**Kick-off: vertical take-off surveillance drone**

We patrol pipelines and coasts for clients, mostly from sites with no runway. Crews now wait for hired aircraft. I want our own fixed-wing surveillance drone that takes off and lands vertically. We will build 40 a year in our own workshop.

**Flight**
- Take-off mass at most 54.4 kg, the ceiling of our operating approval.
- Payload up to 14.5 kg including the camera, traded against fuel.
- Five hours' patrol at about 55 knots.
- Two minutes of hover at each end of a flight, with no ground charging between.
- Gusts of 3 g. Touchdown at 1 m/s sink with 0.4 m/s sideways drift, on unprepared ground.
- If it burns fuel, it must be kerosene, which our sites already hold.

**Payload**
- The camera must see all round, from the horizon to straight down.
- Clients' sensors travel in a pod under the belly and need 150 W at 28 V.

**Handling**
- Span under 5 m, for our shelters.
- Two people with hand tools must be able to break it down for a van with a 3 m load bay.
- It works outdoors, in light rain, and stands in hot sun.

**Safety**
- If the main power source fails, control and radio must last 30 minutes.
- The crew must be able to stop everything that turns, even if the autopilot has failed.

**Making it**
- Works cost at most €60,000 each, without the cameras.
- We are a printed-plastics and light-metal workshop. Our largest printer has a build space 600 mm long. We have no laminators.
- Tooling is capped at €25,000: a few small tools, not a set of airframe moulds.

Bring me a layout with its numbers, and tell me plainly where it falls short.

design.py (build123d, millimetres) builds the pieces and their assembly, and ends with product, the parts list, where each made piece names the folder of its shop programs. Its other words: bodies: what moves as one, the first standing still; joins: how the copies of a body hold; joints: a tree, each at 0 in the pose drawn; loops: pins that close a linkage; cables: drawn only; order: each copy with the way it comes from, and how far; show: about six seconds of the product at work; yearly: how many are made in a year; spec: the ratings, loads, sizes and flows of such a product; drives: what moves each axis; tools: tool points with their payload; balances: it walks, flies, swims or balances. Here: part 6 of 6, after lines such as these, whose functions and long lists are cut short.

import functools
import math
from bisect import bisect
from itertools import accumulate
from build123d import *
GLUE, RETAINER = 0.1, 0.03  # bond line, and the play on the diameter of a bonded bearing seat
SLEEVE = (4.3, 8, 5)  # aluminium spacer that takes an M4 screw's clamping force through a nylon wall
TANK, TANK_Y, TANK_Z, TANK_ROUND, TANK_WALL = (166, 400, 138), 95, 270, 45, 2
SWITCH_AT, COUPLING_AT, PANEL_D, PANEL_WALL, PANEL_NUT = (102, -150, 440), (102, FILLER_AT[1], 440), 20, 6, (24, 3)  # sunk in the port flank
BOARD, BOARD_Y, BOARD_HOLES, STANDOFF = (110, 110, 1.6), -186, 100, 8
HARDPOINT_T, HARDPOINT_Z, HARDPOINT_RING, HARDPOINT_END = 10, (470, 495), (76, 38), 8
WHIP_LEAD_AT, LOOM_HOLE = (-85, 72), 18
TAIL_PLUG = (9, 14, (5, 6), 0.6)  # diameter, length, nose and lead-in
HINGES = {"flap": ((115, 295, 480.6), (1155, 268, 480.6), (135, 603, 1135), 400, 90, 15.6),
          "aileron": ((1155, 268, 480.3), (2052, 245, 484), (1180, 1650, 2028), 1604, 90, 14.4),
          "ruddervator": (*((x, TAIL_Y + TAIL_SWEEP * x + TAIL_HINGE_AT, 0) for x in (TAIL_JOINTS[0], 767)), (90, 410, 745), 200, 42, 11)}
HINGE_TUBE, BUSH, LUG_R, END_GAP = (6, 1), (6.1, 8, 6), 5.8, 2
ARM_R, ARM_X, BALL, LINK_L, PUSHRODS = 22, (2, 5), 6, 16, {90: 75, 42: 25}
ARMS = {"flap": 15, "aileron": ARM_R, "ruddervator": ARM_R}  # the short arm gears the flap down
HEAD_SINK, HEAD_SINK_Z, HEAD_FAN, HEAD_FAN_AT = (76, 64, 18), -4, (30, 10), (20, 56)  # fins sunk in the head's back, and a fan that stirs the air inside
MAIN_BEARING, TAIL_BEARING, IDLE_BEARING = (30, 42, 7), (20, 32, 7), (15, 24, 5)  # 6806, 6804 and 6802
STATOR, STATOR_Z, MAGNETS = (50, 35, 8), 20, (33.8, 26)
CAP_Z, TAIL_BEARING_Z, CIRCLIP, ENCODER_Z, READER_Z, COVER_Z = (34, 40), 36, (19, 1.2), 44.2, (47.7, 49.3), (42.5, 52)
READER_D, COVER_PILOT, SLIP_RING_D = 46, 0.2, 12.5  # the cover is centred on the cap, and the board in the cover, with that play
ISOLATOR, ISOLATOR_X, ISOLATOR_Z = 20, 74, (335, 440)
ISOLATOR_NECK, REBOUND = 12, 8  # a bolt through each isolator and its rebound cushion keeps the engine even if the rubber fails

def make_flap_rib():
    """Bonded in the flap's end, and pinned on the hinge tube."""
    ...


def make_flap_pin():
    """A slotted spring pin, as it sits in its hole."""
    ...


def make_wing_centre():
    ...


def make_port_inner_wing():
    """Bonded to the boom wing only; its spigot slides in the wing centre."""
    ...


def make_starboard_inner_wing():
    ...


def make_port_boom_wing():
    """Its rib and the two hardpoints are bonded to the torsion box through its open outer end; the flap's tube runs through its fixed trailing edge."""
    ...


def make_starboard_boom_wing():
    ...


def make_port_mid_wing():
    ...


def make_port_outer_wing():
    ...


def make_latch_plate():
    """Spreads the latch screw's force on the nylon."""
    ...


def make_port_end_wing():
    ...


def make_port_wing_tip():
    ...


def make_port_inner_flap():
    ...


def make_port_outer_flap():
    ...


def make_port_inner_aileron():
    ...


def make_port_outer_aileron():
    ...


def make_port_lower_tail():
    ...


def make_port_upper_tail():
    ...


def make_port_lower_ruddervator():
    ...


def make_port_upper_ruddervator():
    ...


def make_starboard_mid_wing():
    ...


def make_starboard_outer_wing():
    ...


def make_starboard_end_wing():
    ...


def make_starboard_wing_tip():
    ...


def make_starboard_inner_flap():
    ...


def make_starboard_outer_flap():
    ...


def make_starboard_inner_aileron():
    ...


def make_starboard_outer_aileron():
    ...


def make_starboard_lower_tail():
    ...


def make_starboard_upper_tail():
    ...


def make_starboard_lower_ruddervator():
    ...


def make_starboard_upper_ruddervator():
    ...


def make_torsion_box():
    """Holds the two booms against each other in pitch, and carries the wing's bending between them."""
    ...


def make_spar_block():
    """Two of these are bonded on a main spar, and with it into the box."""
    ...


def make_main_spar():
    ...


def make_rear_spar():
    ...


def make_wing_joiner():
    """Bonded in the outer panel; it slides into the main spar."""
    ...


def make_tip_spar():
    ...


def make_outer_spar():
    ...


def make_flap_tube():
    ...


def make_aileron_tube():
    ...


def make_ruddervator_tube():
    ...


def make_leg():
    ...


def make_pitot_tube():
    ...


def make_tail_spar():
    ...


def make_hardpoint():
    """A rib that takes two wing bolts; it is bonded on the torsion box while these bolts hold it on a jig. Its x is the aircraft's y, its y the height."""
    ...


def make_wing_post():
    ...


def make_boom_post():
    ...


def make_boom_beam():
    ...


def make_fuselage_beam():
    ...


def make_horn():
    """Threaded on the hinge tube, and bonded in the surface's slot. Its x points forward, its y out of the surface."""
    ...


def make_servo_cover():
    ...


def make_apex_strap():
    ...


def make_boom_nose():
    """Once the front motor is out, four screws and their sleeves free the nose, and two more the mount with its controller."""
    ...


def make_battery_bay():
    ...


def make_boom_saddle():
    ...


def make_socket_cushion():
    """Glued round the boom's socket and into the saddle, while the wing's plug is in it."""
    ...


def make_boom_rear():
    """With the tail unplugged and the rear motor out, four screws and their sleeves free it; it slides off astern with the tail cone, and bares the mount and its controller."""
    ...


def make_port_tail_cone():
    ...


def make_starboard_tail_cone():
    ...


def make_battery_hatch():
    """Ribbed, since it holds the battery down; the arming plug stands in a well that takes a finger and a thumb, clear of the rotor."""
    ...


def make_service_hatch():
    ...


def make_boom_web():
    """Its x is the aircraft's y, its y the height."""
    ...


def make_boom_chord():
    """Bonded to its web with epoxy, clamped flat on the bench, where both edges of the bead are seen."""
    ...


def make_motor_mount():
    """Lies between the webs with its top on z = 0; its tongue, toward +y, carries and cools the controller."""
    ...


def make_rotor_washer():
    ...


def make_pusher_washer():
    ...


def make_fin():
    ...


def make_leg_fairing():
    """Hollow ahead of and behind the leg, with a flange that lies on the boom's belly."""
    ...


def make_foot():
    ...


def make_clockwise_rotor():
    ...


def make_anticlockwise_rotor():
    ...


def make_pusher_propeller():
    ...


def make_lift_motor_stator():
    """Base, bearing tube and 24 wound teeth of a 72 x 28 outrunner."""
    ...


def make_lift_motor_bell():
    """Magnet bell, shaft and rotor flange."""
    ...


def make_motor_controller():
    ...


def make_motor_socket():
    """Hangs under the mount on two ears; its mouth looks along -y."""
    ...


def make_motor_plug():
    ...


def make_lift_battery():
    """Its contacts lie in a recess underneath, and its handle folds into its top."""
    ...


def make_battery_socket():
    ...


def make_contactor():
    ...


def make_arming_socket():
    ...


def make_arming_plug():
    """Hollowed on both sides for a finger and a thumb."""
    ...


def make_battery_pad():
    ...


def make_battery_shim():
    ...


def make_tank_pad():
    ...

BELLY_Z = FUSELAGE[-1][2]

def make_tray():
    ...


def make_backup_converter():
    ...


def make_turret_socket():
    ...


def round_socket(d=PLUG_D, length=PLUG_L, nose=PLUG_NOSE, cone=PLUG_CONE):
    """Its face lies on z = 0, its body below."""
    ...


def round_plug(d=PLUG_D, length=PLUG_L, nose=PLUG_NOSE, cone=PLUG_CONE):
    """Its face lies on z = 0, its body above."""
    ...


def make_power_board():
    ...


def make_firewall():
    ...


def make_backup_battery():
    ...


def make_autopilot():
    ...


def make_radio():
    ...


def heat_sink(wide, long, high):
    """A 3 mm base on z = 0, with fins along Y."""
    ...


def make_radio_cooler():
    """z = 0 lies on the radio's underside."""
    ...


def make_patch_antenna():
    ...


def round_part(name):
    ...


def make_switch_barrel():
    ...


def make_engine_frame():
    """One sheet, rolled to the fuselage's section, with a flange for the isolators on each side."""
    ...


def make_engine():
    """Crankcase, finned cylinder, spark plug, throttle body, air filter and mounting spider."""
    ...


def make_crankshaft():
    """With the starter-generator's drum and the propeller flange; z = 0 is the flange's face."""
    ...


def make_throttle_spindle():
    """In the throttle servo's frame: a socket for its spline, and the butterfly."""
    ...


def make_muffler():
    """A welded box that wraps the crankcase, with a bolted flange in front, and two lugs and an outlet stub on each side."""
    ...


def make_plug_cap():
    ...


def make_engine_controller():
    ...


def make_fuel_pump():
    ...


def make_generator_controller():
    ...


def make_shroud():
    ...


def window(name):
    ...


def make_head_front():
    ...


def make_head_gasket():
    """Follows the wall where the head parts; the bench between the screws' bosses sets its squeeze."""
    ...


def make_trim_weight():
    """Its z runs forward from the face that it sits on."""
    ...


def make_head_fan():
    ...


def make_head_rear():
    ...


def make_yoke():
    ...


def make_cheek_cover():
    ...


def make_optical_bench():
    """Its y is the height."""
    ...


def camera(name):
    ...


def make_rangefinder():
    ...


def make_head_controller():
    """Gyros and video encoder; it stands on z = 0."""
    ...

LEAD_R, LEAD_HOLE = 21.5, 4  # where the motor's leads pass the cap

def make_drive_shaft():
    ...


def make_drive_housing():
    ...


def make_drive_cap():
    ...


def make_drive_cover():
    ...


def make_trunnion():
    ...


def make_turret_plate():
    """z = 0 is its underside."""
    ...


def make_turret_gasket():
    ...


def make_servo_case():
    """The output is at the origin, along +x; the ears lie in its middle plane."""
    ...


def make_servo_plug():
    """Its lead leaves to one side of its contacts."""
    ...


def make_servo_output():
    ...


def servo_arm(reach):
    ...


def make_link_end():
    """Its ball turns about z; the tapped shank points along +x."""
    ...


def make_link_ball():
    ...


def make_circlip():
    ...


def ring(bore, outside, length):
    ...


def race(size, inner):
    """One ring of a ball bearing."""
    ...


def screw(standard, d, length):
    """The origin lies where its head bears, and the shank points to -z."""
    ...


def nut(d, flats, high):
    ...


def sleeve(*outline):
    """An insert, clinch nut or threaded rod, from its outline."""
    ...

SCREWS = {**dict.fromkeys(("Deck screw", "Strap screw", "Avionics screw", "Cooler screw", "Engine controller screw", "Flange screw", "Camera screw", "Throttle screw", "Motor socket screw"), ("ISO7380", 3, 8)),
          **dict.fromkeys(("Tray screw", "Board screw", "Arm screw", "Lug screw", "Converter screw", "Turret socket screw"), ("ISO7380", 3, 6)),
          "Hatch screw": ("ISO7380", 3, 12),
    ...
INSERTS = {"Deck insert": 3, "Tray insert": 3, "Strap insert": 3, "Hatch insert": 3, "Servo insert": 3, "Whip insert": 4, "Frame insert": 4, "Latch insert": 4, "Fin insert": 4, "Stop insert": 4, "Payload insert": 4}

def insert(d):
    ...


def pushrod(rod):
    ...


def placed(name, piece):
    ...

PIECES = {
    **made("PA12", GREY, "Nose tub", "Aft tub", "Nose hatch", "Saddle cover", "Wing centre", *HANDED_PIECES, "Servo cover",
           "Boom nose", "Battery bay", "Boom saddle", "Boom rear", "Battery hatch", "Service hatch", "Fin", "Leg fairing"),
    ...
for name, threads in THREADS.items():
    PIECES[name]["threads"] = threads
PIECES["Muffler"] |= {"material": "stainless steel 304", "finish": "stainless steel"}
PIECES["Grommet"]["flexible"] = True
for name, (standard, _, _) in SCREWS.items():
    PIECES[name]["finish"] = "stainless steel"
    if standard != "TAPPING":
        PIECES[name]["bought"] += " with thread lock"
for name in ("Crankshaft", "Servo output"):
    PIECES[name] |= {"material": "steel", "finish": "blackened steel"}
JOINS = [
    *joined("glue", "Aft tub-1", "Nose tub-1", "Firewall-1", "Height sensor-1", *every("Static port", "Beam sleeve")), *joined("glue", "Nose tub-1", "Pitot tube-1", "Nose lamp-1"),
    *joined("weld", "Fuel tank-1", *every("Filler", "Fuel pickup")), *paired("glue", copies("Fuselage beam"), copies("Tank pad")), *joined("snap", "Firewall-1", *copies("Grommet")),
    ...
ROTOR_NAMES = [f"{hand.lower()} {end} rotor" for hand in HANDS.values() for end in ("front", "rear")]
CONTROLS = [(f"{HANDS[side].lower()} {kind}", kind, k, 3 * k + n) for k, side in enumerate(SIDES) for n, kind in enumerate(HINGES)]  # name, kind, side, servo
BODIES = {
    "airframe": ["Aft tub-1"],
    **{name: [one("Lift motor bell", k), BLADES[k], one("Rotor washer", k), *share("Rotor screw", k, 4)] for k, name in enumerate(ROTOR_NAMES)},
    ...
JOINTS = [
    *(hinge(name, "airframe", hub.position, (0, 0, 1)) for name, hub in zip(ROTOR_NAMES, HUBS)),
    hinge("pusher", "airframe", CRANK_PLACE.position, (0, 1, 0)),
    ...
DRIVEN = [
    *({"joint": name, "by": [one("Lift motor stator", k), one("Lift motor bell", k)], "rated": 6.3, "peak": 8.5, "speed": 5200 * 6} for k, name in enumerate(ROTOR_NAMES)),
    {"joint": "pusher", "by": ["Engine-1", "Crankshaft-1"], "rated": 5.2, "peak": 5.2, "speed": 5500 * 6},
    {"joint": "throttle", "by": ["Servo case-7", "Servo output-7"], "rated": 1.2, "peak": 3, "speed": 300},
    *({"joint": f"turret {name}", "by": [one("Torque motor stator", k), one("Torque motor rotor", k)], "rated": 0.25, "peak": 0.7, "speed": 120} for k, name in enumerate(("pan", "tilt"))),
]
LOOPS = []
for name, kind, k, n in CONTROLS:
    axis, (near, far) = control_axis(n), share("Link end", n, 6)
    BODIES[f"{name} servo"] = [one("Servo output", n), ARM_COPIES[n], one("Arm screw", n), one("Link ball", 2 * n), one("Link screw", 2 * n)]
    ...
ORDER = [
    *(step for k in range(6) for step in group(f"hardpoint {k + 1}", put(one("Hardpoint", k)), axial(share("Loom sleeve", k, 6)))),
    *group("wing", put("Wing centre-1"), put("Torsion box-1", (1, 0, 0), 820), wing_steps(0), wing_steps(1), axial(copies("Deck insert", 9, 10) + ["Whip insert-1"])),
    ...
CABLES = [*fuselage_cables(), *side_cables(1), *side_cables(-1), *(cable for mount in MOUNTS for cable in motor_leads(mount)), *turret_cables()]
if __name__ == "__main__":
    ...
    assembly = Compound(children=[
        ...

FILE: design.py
        *placed("Deck screw", screw(*SCREWS["Deck screw"])),  # Deck screw
        *placed("Fuselage beam", make_fuselage_beam()),  # Fuselage beam
        *placed("Beam sleeve", ring(*SLEEVE)),  # Beam sleeve
        *placed("Beam screw", screw(*SCREWS["Beam screw"])),  # Beam screw
        *placed("Payload insert", insert(INSERTS["Payload insert"])),  # Payload insert
        *placed("Payload screw", screw(*SCREWS["Payload screw"])),  # Payload screw
        *placed("Payload socket", round_part("Payload socket")),  # Payload socket
        *placed("Static port", round_part("Static port")),  # Static port
        *placed("Filler", round_part("Filler")),  # Filler
        *placed("Fuel pickup", round_part("Fuel pickup")),  # Fuel pickup
        *placed("Tank pad", make_tank_pad()),  # Tank pad
        *placed("Refuel coupling", round_part("Refuel coupling")),  # Refuel coupling
        *placed("Main switch", round_part("Main switch")),  # Main switch
        *placed("Switch barrel", make_switch_barrel()),  # Switch barrel
        *placed("Panel nut", nut(PANEL_D, *PANEL_NUT)),  # Panel nut
        *placed("Firewall", make_firewall()),  # Firewall
        *placed("Grommet", round_part("Grommet")),  # Grommet
        *placed("Pitot tube", make_pitot_tube()),  # Pitot tube
        *placed("Nose lamp", round_part("Nose lamp")),  # Nose lamp
        *placed("Height sensor", round_part("Height sensor")),  # Height sensor
        *placed("Dome antenna", round_part("Dome antenna")),  # Dome antenna
        *placed("Puck antenna", round_part("Puck antenna")),  # Puck antenna
        *placed("Rod antenna", round_part("Rod antenna")),  # Rod antenna
        *placed("Antenna nut", nut(8, 13, 4)),  # Antenna nut
        *placed("Patch antenna", make_patch_antenna()),  # Patch antenna
        *placed("Transponder antenna", round_part("Transponder antenna")),  # Transponder antenna
        *placed("Whip antenna", round_part("Whip antenna")),  # Whip antenna
        *placed("Whip insert", insert(INSERTS["Whip insert"])),  # Whip insert
        *placed("Whip nut", nut(4, 7, 2)),  # Whip nut
        *placed("Tray", make_tray()),  # Tray
        *placed("Tray insert", insert(INSERTS["Tray insert"])),  # Tray insert
        *placed("Tray mount", round_part("Tray mount")),  # Tray mount
        *placed("Tray screw", screw(*SCREWS["Tray screw"])),  # Tray screw
        *placed("Backup battery", make_backup_battery()),  # Backup battery
        *placed("Autopilot", make_autopilot()),  # Autopilot
        *placed("Radio", make_radio()),  # Radio
        *placed("Avionics screw", screw(*SCREWS["Avionics screw"])),  # Avionics screw
        *placed("Radio cooler", make_radio_cooler()),  # Radio cooler
        *placed("Cooler screw", screw(*SCREWS["Cooler screw"])),  # Cooler screw
        *placed("Backup converter", make_backup_converter()),  # Backup converter
        *placed("Converter screw", screw(*SCREWS["Converter screw"])),  # Converter screw
        *placed("Turret socket", make_turret_socket()),  # Turret socket
        *placed("Turret socket screw", screw(*SCREWS["Turret socket screw"])),  # Turret socket screw
        *placed("Turret plug", round_plug()),  # Turret plug
        *placed("Standoff", ring(3, 4.2, STANDOFF)),  # Standoff
        *placed("Power board", make_power_board()),  # Power board
        *placed("Board screw", screw(*SCREWS["Board screw"])),  # Board screw
        *placed("Engine frame", make_engine_frame()),  # Engine frame
        *placed("Engine", make_engine()),  # Engine
        *placed("Muffler", make_muffler()),  # Muffler
        *placed("Plug cap", make_plug_cap()),  # Plug cap
        *placed("Shroud", make_shroud()),  # Shroud
        *placed("Frame insert", insert(INSERTS["Frame insert"])),  # Frame insert
        *placed("Frame screw", screw(*SCREWS["Frame screw"])),  # Frame screw
        *placed("Engine isolator", round_part("Engine isolator")),  # Engine isolator
        *placed("Rebound cushion", ring(6.4, ISOLATOR, REBOUND)),  # Rebound cushion
        *placed("Isolator screw", screw(*SCREWS["Isolator screw"])),  # Isolator screw
        *placed("Fuel pump", make_fuel_pump()),  # Fuel pump
        *placed("Generator controller", make_generator_controller()),  # Generator controller
        *placed("Flange screw", screw(*SCREWS["Flange screw"])),  # Flange screw
        *placed("Engine controller", make_engine_controller()),  # Engine controller
        *placed("Engine controller screw", screw(*SCREWS["Engine controller screw"])),  # Engine controller screw
        *placed("Crankshaft", make_crankshaft()),  # Crankshaft
        *placed("Throttle spindle", make_throttle_spindle()),  # Throttle spindle
        *placed("Throttle screw", screw(*SCREWS["Throttle screw"])),  # Throttle screw
        *placed("Shroud screw", screw(*SCREWS["Shroud screw"])),  # Shroud screw
        *placed("Pusher propeller", make_pusher_propeller()),  # Pusher propeller
        *placed("Pusher washer", make_pusher_washer()),  # Pusher washer
        *placed("Pusher screw", screw(*SCREWS["Pusher screw"])),  # Pusher screw
        *placed("Wing centre", make_wing_centre()),  # Wing centre
        *placed("Port inner wing", make_port_inner_wing()),  # Port inner wing
        *placed("Port boom wing", make_port_boom_wing()),  # Port boom wing
        *placed("Port mid wing", make_port_mid_wing()),  # Port mid wing
        *placed("Port outer wing", make_port_outer_wing()),  # Port outer wing
        *placed("Port end wing", make_port_end_wing()),  # Port end wing
        *placed("Port wing tip", make_port_wing_tip()),  # Port wing tip
        *placed("Port inner flap", make_port_inner_flap()),  # Port inner flap
        *placed("Port outer flap", make_port_outer_flap()),  # Port outer flap
        *placed("Port inner aileron", make_port_inner_aileron()),  # Port inner aileron
        *placed("Port outer aileron", make_port_outer_aileron()),  # Port outer aileron
        *placed("Starboard inner wing", make_starboard_inner_wing()),  # Starboard inner wing
        *placed("Starboard boom wing", make_starboard_boom_wing()),  # Starboard boom wing
        *placed("Starboard mid wing", make_starboard_mid_wing()),  # Starboard mid wing
        *placed("Starboard outer wing", make_starboard_outer_wing()),  # Starboard outer wing
        *placed("Starboard end wing", make_starboard_end_wing()),  # Starboard end wing
        *placed("Starboard wing tip", make_starboard_wing_tip()),  # Starboard wing tip
        *placed("Starboard inner flap", make_starboard_inner_flap()),  # Starboard inner flap
        *placed("Starboard outer flap", make_starboard_outer_flap()),  # Starboard outer flap
        *placed("Starboard inner aileron", make_starboard_inner_aileron()),  # Starboard inner aileron
        *placed("Starboard outer aileron", make_starboard_outer_aileron()),  # Starboard outer aileron
        *placed("Torsion box", make_torsion_box()),  # Torsion box
        *placed("Spar block", make_spar_block()),  # Spar block
        *placed("Main spar", make_main_spar()),  # Main spar
        *placed("Rear spar", make_rear_spar()),  # Rear spar
        *placed("Wing joiner", make_wing_joiner()),  # Wing joiner
        *placed("Tip spar", make_tip_spar()),  # Tip spar
        *placed("Outer spar", make_outer_spar()),  # Outer spar
        *placed("Hardpoint", make_hardpoint()),  # Hardpoint
        *placed("Loom sleeve", ring(LOOM_HOLE - 1.3, LOOM_HOLE - GLUE, HARDPOINT_T)),  # Loom sleeve
        *placed("Wing post", make_wing_post()),  # Wing post
        *placed("Wing bolt", screw(*SCREWS["Wing bolt"])),  # Wing bolt
        *placed("Boom post", make_boom_post()),  # Boom post
        *placed("Boom bolt", screw(*SCREWS["Boom bolt"])),  # Boom bolt
        *placed("Latch insert", insert(INSERTS["Latch insert"])),  # Latch insert
        *placed("Latch plate", make_latch_plate()),  # Latch plate
        *placed("Latch screw", screw(*SCREWS["Latch screw"])),  # Latch screw
        *placed("Panel socket", round_socket()),  # Panel socket
        *placed("Panel plug", round_plug()),  # Panel plug
        *placed("Boom socket", round_socket()),  # Boom socket
        *placed("Boom plug", round_plug()),  # Boom plug
        *placed("Socket cushion", make_socket_cushion()),  # Socket cushion
        *placed("Tip light", round_part("Tip light")),  # Tip light
        *placed("Port lower tail", make_port_lower_tail()),  # Port lower tail
        *placed("Port upper tail", make_port_upper_tail()),  # Port upper tail
        *placed("Port lower ruddervator", make_port_lower_ruddervator()),  # Port lower ruddervator
        *placed("Port upper ruddervator", make_port_upper_ruddervator()),  # Port upper ruddervator
        *placed("Starboard lower tail", make_starboard_lower_tail()),  # Starboard lower tail
        *placed("Starboard upper tail", make_starboard_upper_tail()),  # Starboard upper tail
        *placed("Starboard lower ruddervator", make_starboard_lower_ruddervator()),  # Starboard lower ruddervator
        *placed("Starboard upper ruddervator", make_starboard_upper_ruddervator()),  # Starboard upper ruddervator
        *placed("Tail spar", make_tail_spar()),  # Tail spar
        *placed("Tail pin", screw(*SCREWS["Tail pin"])),  # Tail pin
        *placed("Tail nut", nut(3, 5.5, 2.4)),  # Tail nut
        *placed("Tail socket", round_socket(*TAIL_PLUG)),  # Tail socket
        *placed("Tail plug", round_plug(*TAIL_PLUG)),  # Tail plug
        *placed("Tail lead socket", round_socket()),  # Tail lead socket
        *placed("Tail lead plug", round_plug()),  # Tail lead plug
        *placed("Apex strap", make_apex_strap()),  # Apex strap
        *placed("Strap insert", insert(INSERTS["Strap insert"])),  # Strap insert
        *placed("Strap screw", screw(*SCREWS["Strap screw"])),  # Strap screw
        *placed("Flap tube", make_flap_tube()),  # Flap tube
        *placed("Aileron tube", make_aileron_tube()),  # Aileron tube
        *placed("Ruddervator tube", make_ruddervator_tube()),  # Ruddervator tube
        *placed("Hinge bush", ring(*BUSH)),  # Hinge bush
        *placed("Hinge screw", screw(*SCREWS["Hinge screw"])),  # Hinge screw
        *placed("Flap rib", make_flap_rib()),  # Flap rib
        *placed("Flap pin", make_flap_pin()),  # Flap pin
        *placed("Horn", make_horn()),  # Horn
        *placed("Servo case", make_servo_case()),  # Servo case
        *placed("Servo output", make_servo_output()),  # Servo output
        *placed("Flap arm", servo_arm(ARMS["flap"])),  # Flap arm
        *placed("Servo arm", servo_arm(ARM_R)),  # Servo arm
        *placed("Arm screw", screw(*SCREWS["Arm screw"])),  # Arm screw
        *placed("Servo cover", make_servo_cover()),  # Servo cover
        *placed("Servo screw", screw(*SCREWS["Servo screw"])),  # Servo screw
        *placed("Servo insert", insert(INSERTS["Servo insert"])),  # Servo insert
        *placed("Lug screw", screw(*SCREWS["Lug screw"])),  # Lug screw
        *placed("Servo plug", make_servo_plug()),  # Servo plug
        *placed("Link end", make_link_end()),  # Link end
        *placed("Link ball", make_link_ball()),  # Link ball
        *placed("Link screw", screw(*SCREWS["Link screw"])),  # Link screw
        *placed("Link nut", nut(3, 5.5, 1.5)),  # Link nut
        *placed("Wing pushrod", pushrod(HINGES["flap"][4])),  # Wing pushrod
        *placed("Tail pushrod", pushrod(HINGES["ruddervator"][4])),  # Tail pushrod
        *placed("Boom nose", make_boom_nose()),  # Boom nose
        *placed("Battery bay", make_battery_bay()),  # Battery bay
        *placed("Boom saddle", make_boom_saddle()),  # Boom saddle
        *placed("Boom rear", make_boom_rear()),  # Boom rear
        *placed("Battery hatch", make_battery_hatch()),  # Battery hatch
        *placed("Service hatch", make_service_hatch()),  # Service hatch
        *placed("Fin", make_fin()),  # Fin
        *placed("Leg fairing", make_leg_fairing()),  # Leg fairing
        *placed("Port tail cone", make_port_tail_cone()),  # Port tail cone
        *placed("Starboard tail cone", make_starboard_tail_cone()),  # Starboard tail cone
        *placed("Boom web", make_boom_web()),  # Boom web
        *placed("Boom chord", make_boom_chord()),  # Boom chord
        *placed("Clinch nut", sleeve((4, -0.9), (5.4, -0.9), (5.4, 0), (7.9, 0), (7.9, 2), (4, 2))),  # Clinch nut
        *placed("Boom beam", make_boom_beam()),  # Boom beam
        *placed("Web screw", screw(*SCREWS["Web screw"])),  # Web screw
        *placed("Tie screw", screw(*SCREWS["Tie screw"])),  # Tie screw
        *placed("Mount sleeve", ring(*SLEEVE)),  # Mount sleeve
        *placed("Mount screw", screw(*SCREWS["Mount screw"])),  # Mount screw
        *placed("Flank sleeve", ring(*SLEEVE)),  # Flank sleeve
        *placed("Flank screw", screw(*SCREWS["Flank screw"])),  # Flank screw
        *placed("Well screw", screw(*SCREWS["Well screw"])),  # Well screw
        *placed("Motor mount", make_motor_mount()),  # Motor mount
        *placed("Motor controller", make_motor_controller()),  # Motor controller
        *placed("Controller screw", screw(*SCREWS["Controller screw"])),  # Controller screw
        *placed("Motor socket", make_motor_socket()),  # Motor socket
        *placed("Motor socket screw", screw(*SCREWS["Motor socket screw"])),  # Motor socket screw
        *placed("Motor plug", make_motor_plug()),  # Motor plug
        *placed("Lift motor stator", make_lift_motor_stator()),  # Lift motor stator
        *placed("Lift motor bell", make_lift_motor_bell()),  # Lift motor bell
        *placed("Motor screw", screw(*SCREWS["Motor screw"])),  # Motor screw
        *placed("Clockwise rotor", make_clockwise_rotor()),  # Clockwise rotor
        *placed("Anticlockwise rotor", make_anticlockwise_rotor()),  # Anticlockwise rotor
        *placed("Rotor washer", make_rotor_washer()),  # Rotor washer
        *placed("Rotor screw", screw(*SCREWS["Rotor screw"])),  # Rotor screw
        *placed("Lift battery", make_lift_battery()),  # Lift battery
        *placed("Battery pad", make_battery_pad()),  # Battery pad
        *placed("Battery shim", make_battery_shim()),  # Battery shim
        *placed("Battery socket", make_battery_socket()),  # Battery socket
        *placed("Contactor", make_contactor()),  # Contactor
        *placed("Bay screw", screw(*SCREWS["Bay screw"])),  # Bay screw
        *placed("Arming socket", make_arming_socket()),  # Arming socket
        *placed("Arming plug", make_arming_plug()),  # Arming plug
        *placed("Arming socket screw", screw(*SCREWS["Arming socket screw"])),  # Arming socket screw
        *placed("Hatch insert", insert(INSERTS["Hatch insert"])),  # Hatch insert
        *placed("Hatch screw", screw(*SCREWS["Hatch screw"])),  # Hatch screw
        *placed("Leg", make_leg()),  # Leg
        *placed("Leg screw", screw(*SCREWS["Leg screw"])),  # Leg screw
        *placed("Foot", make_foot()),  # Foot
        *placed("Fairing screw", screw(*SCREWS["Fairing screw"])),  # Fairing screw
        *placed("Fin flange screw", screw(*SCREWS["Fin flange screw"])),  # Fin flange screw
        *placed("Fin insert", insert(INSERTS["Fin insert"])),  # Fin insert
        *placed("Fin screw", screw(*SCREWS["Fin screw"])),  # Fin screw
        *placed("Stub antenna", round_part("Stub antenna")),  # Stub antenna
        *placed("Yoke", make_yoke()),  # Yoke
        *placed("Head front", make_head_front()),  # Head front
        *placed("Head rear", make_head_rear()),  # Head rear
        *placed("Day camera", camera("day")),  # Day camera
        *placed("Thermal camera", camera("thermal")),  # Thermal camera
        *placed("Rangefinder", make_rangefinder()),  # Rangefinder
        *placed("Day window", window("day")),  # Day window
        *placed("Thermal window", window("thermal")),  # Thermal window
        *placed("Laser window", window("laser")),  # Laser window
        *placed("Optical bench", make_optical_bench()),  # Optical bench
        *placed("Head gasket", make_head_gasket()),  # Head gasket
        *placed("Trim weight", make_trim_weight()),  # Trim weight
        *placed("Trim screw", screw(*SCREWS["Trim screw"])),  # Trim screw
        *placed("Stop insert", insert(INSERTS["Stop insert"])),  # Stop insert
        *placed("Stop screw", screw(*SCREWS["Stop screw"])),  # Stop screw
        *placed("Camera screw", screw(*SCREWS["Camera screw"])),  # Camera screw
        *placed("Head screw", screw(*SCREWS["Head screw"])),  # Head screw
        *placed("Head fan", make_head_fan()),  # Head fan
        *placed("Fan screw", screw(*SCREWS["Fan screw"])),  # Fan screw
        *placed("Head heat sink", heat_sink(*HEAD_SINK)),  # Head heat sink
        *placed("Head controller", make_head_controller()),  # Head controller
        *placed("Head controller screw", screw(*SCREWS["Head controller screw"])),  # Head controller screw
        *placed("Drive shaft", make_drive_shaft()),  # Drive shaft
        *placed("Drive housing", make_drive_housing()),  # Drive housing
        *placed("Drive cap", make_drive_cap()),  # Drive cap
        *placed("Drive cover", make_drive_cover()),  # Drive cover
        *placed("Main bearing inner ring", race(MAIN_BEARING, True)),  # Main bearing inner ring
        *placed("Main bearing outer ring", race(MAIN_BEARING, False)),  # Main bearing outer ring
        *placed("Tail bearing inner ring", race(TAIL_BEARING, True)),  # Tail bearing inner ring
        *placed("Tail bearing outer ring", race(TAIL_BEARING, False)),  # Tail bearing outer ring
        *placed("Torque motor stator", round_part("Torque motor stator")),  # Torque motor stator
        *placed("Torque motor rotor", ring(*MAGNETS[::-1], STATOR[2])),  # Torque motor rotor
        *placed("Circlip", make_circlip()),  # Circlip
        *placed("Encoder ring", ring(TAIL_BEARING[0] + 0.05, 34, 2)),  # Encoder ring
        *placed("Drive board", ring(16, READER_D, READER_Z[1] - READER_Z[0])),  # Drive board
        *placed("Lead sleeve", ring(LEAD_HOLE - 0.8, LEAD_HOLE - GLUE, CAP_Z[1] - CAP_Z[0])),  # Lead sleeve
        *placed("Cap screw", screw(*SCREWS["Cap screw"])),  # Cap screw
        *placed("Shaft screw", screw(*SCREWS["Shaft screw"])),  # Shaft screw
        *placed("Housing screw", screw(*SCREWS["Housing screw"])),  # Housing screw
        *placed("Slip ring stator", round_part("Slip ring stator")),  # Slip ring stator
        *placed("Slip ring rotor", round_part("Slip ring rotor")),  # Slip ring rotor
        *placed("Idle bearing inner ring", race(IDLE_BEARING, True)),  # Idle bearing inner ring
        *placed("Idle bearing outer ring", race(IDLE_BEARING, False)),  # Idle bearing outer ring
        *placed("Trunnion", make_trunnion()),  # Trunnion
        *placed("Trunnion screw", screw(*SCREWS["Trunnion screw"])),  # Trunnion screw
        *placed("Cheek cover", make_cheek_cover()),  # Cheek cover
        *placed("Cheek screw", screw(*SCREWS["Cheek screw"])),  # Cheek screw
        *placed("Turret plate", make_turret_plate()),  # Turret plate
        *placed("Turret gasket", make_turret_gasket()),  # Turret gasket
        *placed("Turret bush", round_part("Turret bush")),  # Turret bush
        *placed("Turret cushion", round_part("Turret cushion")),  # Turret cushion
        *placed("Turret sleeve", round_part("Turret sleeve")),  # Turret sleeve
        *placed("Turret screw", screw(*SCREWS["Turret screw"])),  # Turret screw
    ])


def flying(turns, **controls):
    """Lift rotors and pusher after so many turns; controls: the servos of that kind, port and starboard."""
    lift, push = turns
    return {**{name: 360 * lift * hand for name, hand in zip(ROTOR_NAMES, (-1, 1, 1, -1))}, "pusher": 360 * push,
            **{f"{name} servo": controls[kind][k] for name, kind, k, _ in CONTROLS if kind in controls}}


product = {
    "name": "Aerosonde Mk 4.7 VTOL fixed-wing surveillance drone",
    "yearly": 40,
    "pieces": PIECES,
    "bodies": BODIES,
    "joins": JOINS,
    "joints": JOINTS,
    "loops": LOOPS,
    "drives": DRIVEN,
    "tools": [{"on": "Aft tub-1", "at": [0, TANK_Y, BELLY_Z], "payload_kg": 14.5}],  # the turret counts toward it; the rest hangs in a pod on the eight hard points and is traded against fuel
    "balances": True,

    # Lift, 51.8 V: in each boom a battery feeds, through its socket, the 200 A arming plug and the contactor, two branches of 10 mm2, each with a 100 A fuse and a 120 A controller.
    #   Three phases and a position sensor's lead, by which the rotor is parked, run through a plug to each motor.
    #   A rotor hovers on 5.4 N m at 4150 rpm and 50 A, for two minutes at a time; 8.5 N m at 5200 rpm and 102 A lift 1.6 times the take-off weight.
    #   Each battery reports its cells, current, charge and temperature on the booms' CAN line, and its charger makes up the take-off's 3.3 Ah in four hours of cruise.
    # Stop: each contactor is closed by a CAN command and then latches on its own battery, so no lost supply, fuse or wire opens it. It trips when its screened stop line is given 28 V,
    #   by the main switch's third pole (J12, closed short of "flight") or by the radio's stop relay (J5, normally open). The same signal stops ignition and pump at the engine unit's stop input (J8).
    #   Each of the three lines has a diode and a resistor of its own, so that a fault on one leaves the others as they are.
    # Generator bus, 28 V 18 A: the starter-generator, through its controller, at J1 of the power board. The same controller cranks the engine from the backup battery's start outlet.
    #   Fused outlets: J3 turret (4 A), J9 payload socket (8 A, which also takes ground power), J10 lamp (1 A), J11 the backup battery's charger (2 A), J6 and J7 the lift batteries' chargers (3 A each).
    #   These drop out when the engine stops.
    # Flight bus, 26 to 28 V 7 A: through diodes from the generator bus, or from the backup battery through the main switch, the 27 V converter, J2, 10 A and diodes. That holds while the engine is cranked, and lasts 45 minutes.
    #   Fused outlets: J4 autopilot (1 A), J5 radio (3 A), J13 its fan (0.5 A), J8 engine unit (5 A); J6 and J7 flap, aileron and ruddervator servo (2 A each) and the tip lights (0.5 A), by the panel, boom and tail plugs.
    #   The engine unit drives ignition, injector, fuel pump, throttle servo and the generator's controller, and reads the crank sensor. It also stops on command, or when the main switch's second pole opens.
    # Lights: lamp and tip lights are dark until the autopilot turns on their transistors on the power board.
    # Signals: from the autopilot at J4, a PWM line of its own through J6 or J7 to each servo and lift controller; a CAN line through J8 to the engine unit, and a second through J6 and J7
    #   to the batteries, contactors and lift controllers, each terminated at both ends.
    #   Ethernet joins the radio to the autopilot, the payload socket and, through the turret's plug and slip ring, the head controller, whose video it carries.
    #   Height sensor, fuel level, GNSS antenna, pitot line and both static lines end on the autopilot; the other antennas end on the radio, those on booms and tail through the plugs' coax.
    #   A loom is drawn through its shell bare; its crimp contacts are then clicked into the plugs.
    # Fuel, 7.7 L: coupling, tank, dip hose, pump with regulator and shut-off valve, injector. The tank breathes through a hose to the belly.
    # Turret: J3 feeds, through the turret's plug, the pan drive's board, and through two ways a pole of the slip ring the head controller, which feeds the tilt drive's board, both cameras, the rangefinder and the fan.
    #   The head controller commands both boards by CAN; the pan board's pair runs back through two more ways of the slip ring. Each board drives its motor and reads its encoder ring.
    "cables": CABLES,
    "order": ORDER,
    "show": [
        {"move": {**flying((3, 1), flap=(48, 48)), "throttle": 20, "turret tilt": -20}, "seconds": 1.2, "steady": True},
        {"move": {**flying((6, 4), flap=(0, 0), ruddervator=(-20, -20)), "throttle": 80, "turret tilt": -45}, "seconds": 1.2, "steady": True},
        {"move": {**flying((6, 7), aileron=(18, -18), ruddervator=(20, -20)), "turret pan": 90, "turret tilt": -90}, "seconds": 1.2, "steady": True},
        {"move": {**flying((6, 10), aileron=(-18, 18), ruddervator=(-20, 20)), "turret pan": 250, "turret tilt": -40}, "seconds": 1.2, "steady": True},
        {"move": {**flying((9, 12), aileron=(0, 0), ruddervator=(0, 0)), "throttle": 0, "turret pan": 360, "turret tilt": 0}, "seconds": 1.2, "steady": True},
    ],
    "spec": {"size": [4400, None, None], "volts": 28, "rpm": 5500, "use": "aircraft, outdoor",
             "grams": 39000},  # estimated, dry and with the turret: 54.4 kg at take-off, less what fuel and further payload share
}
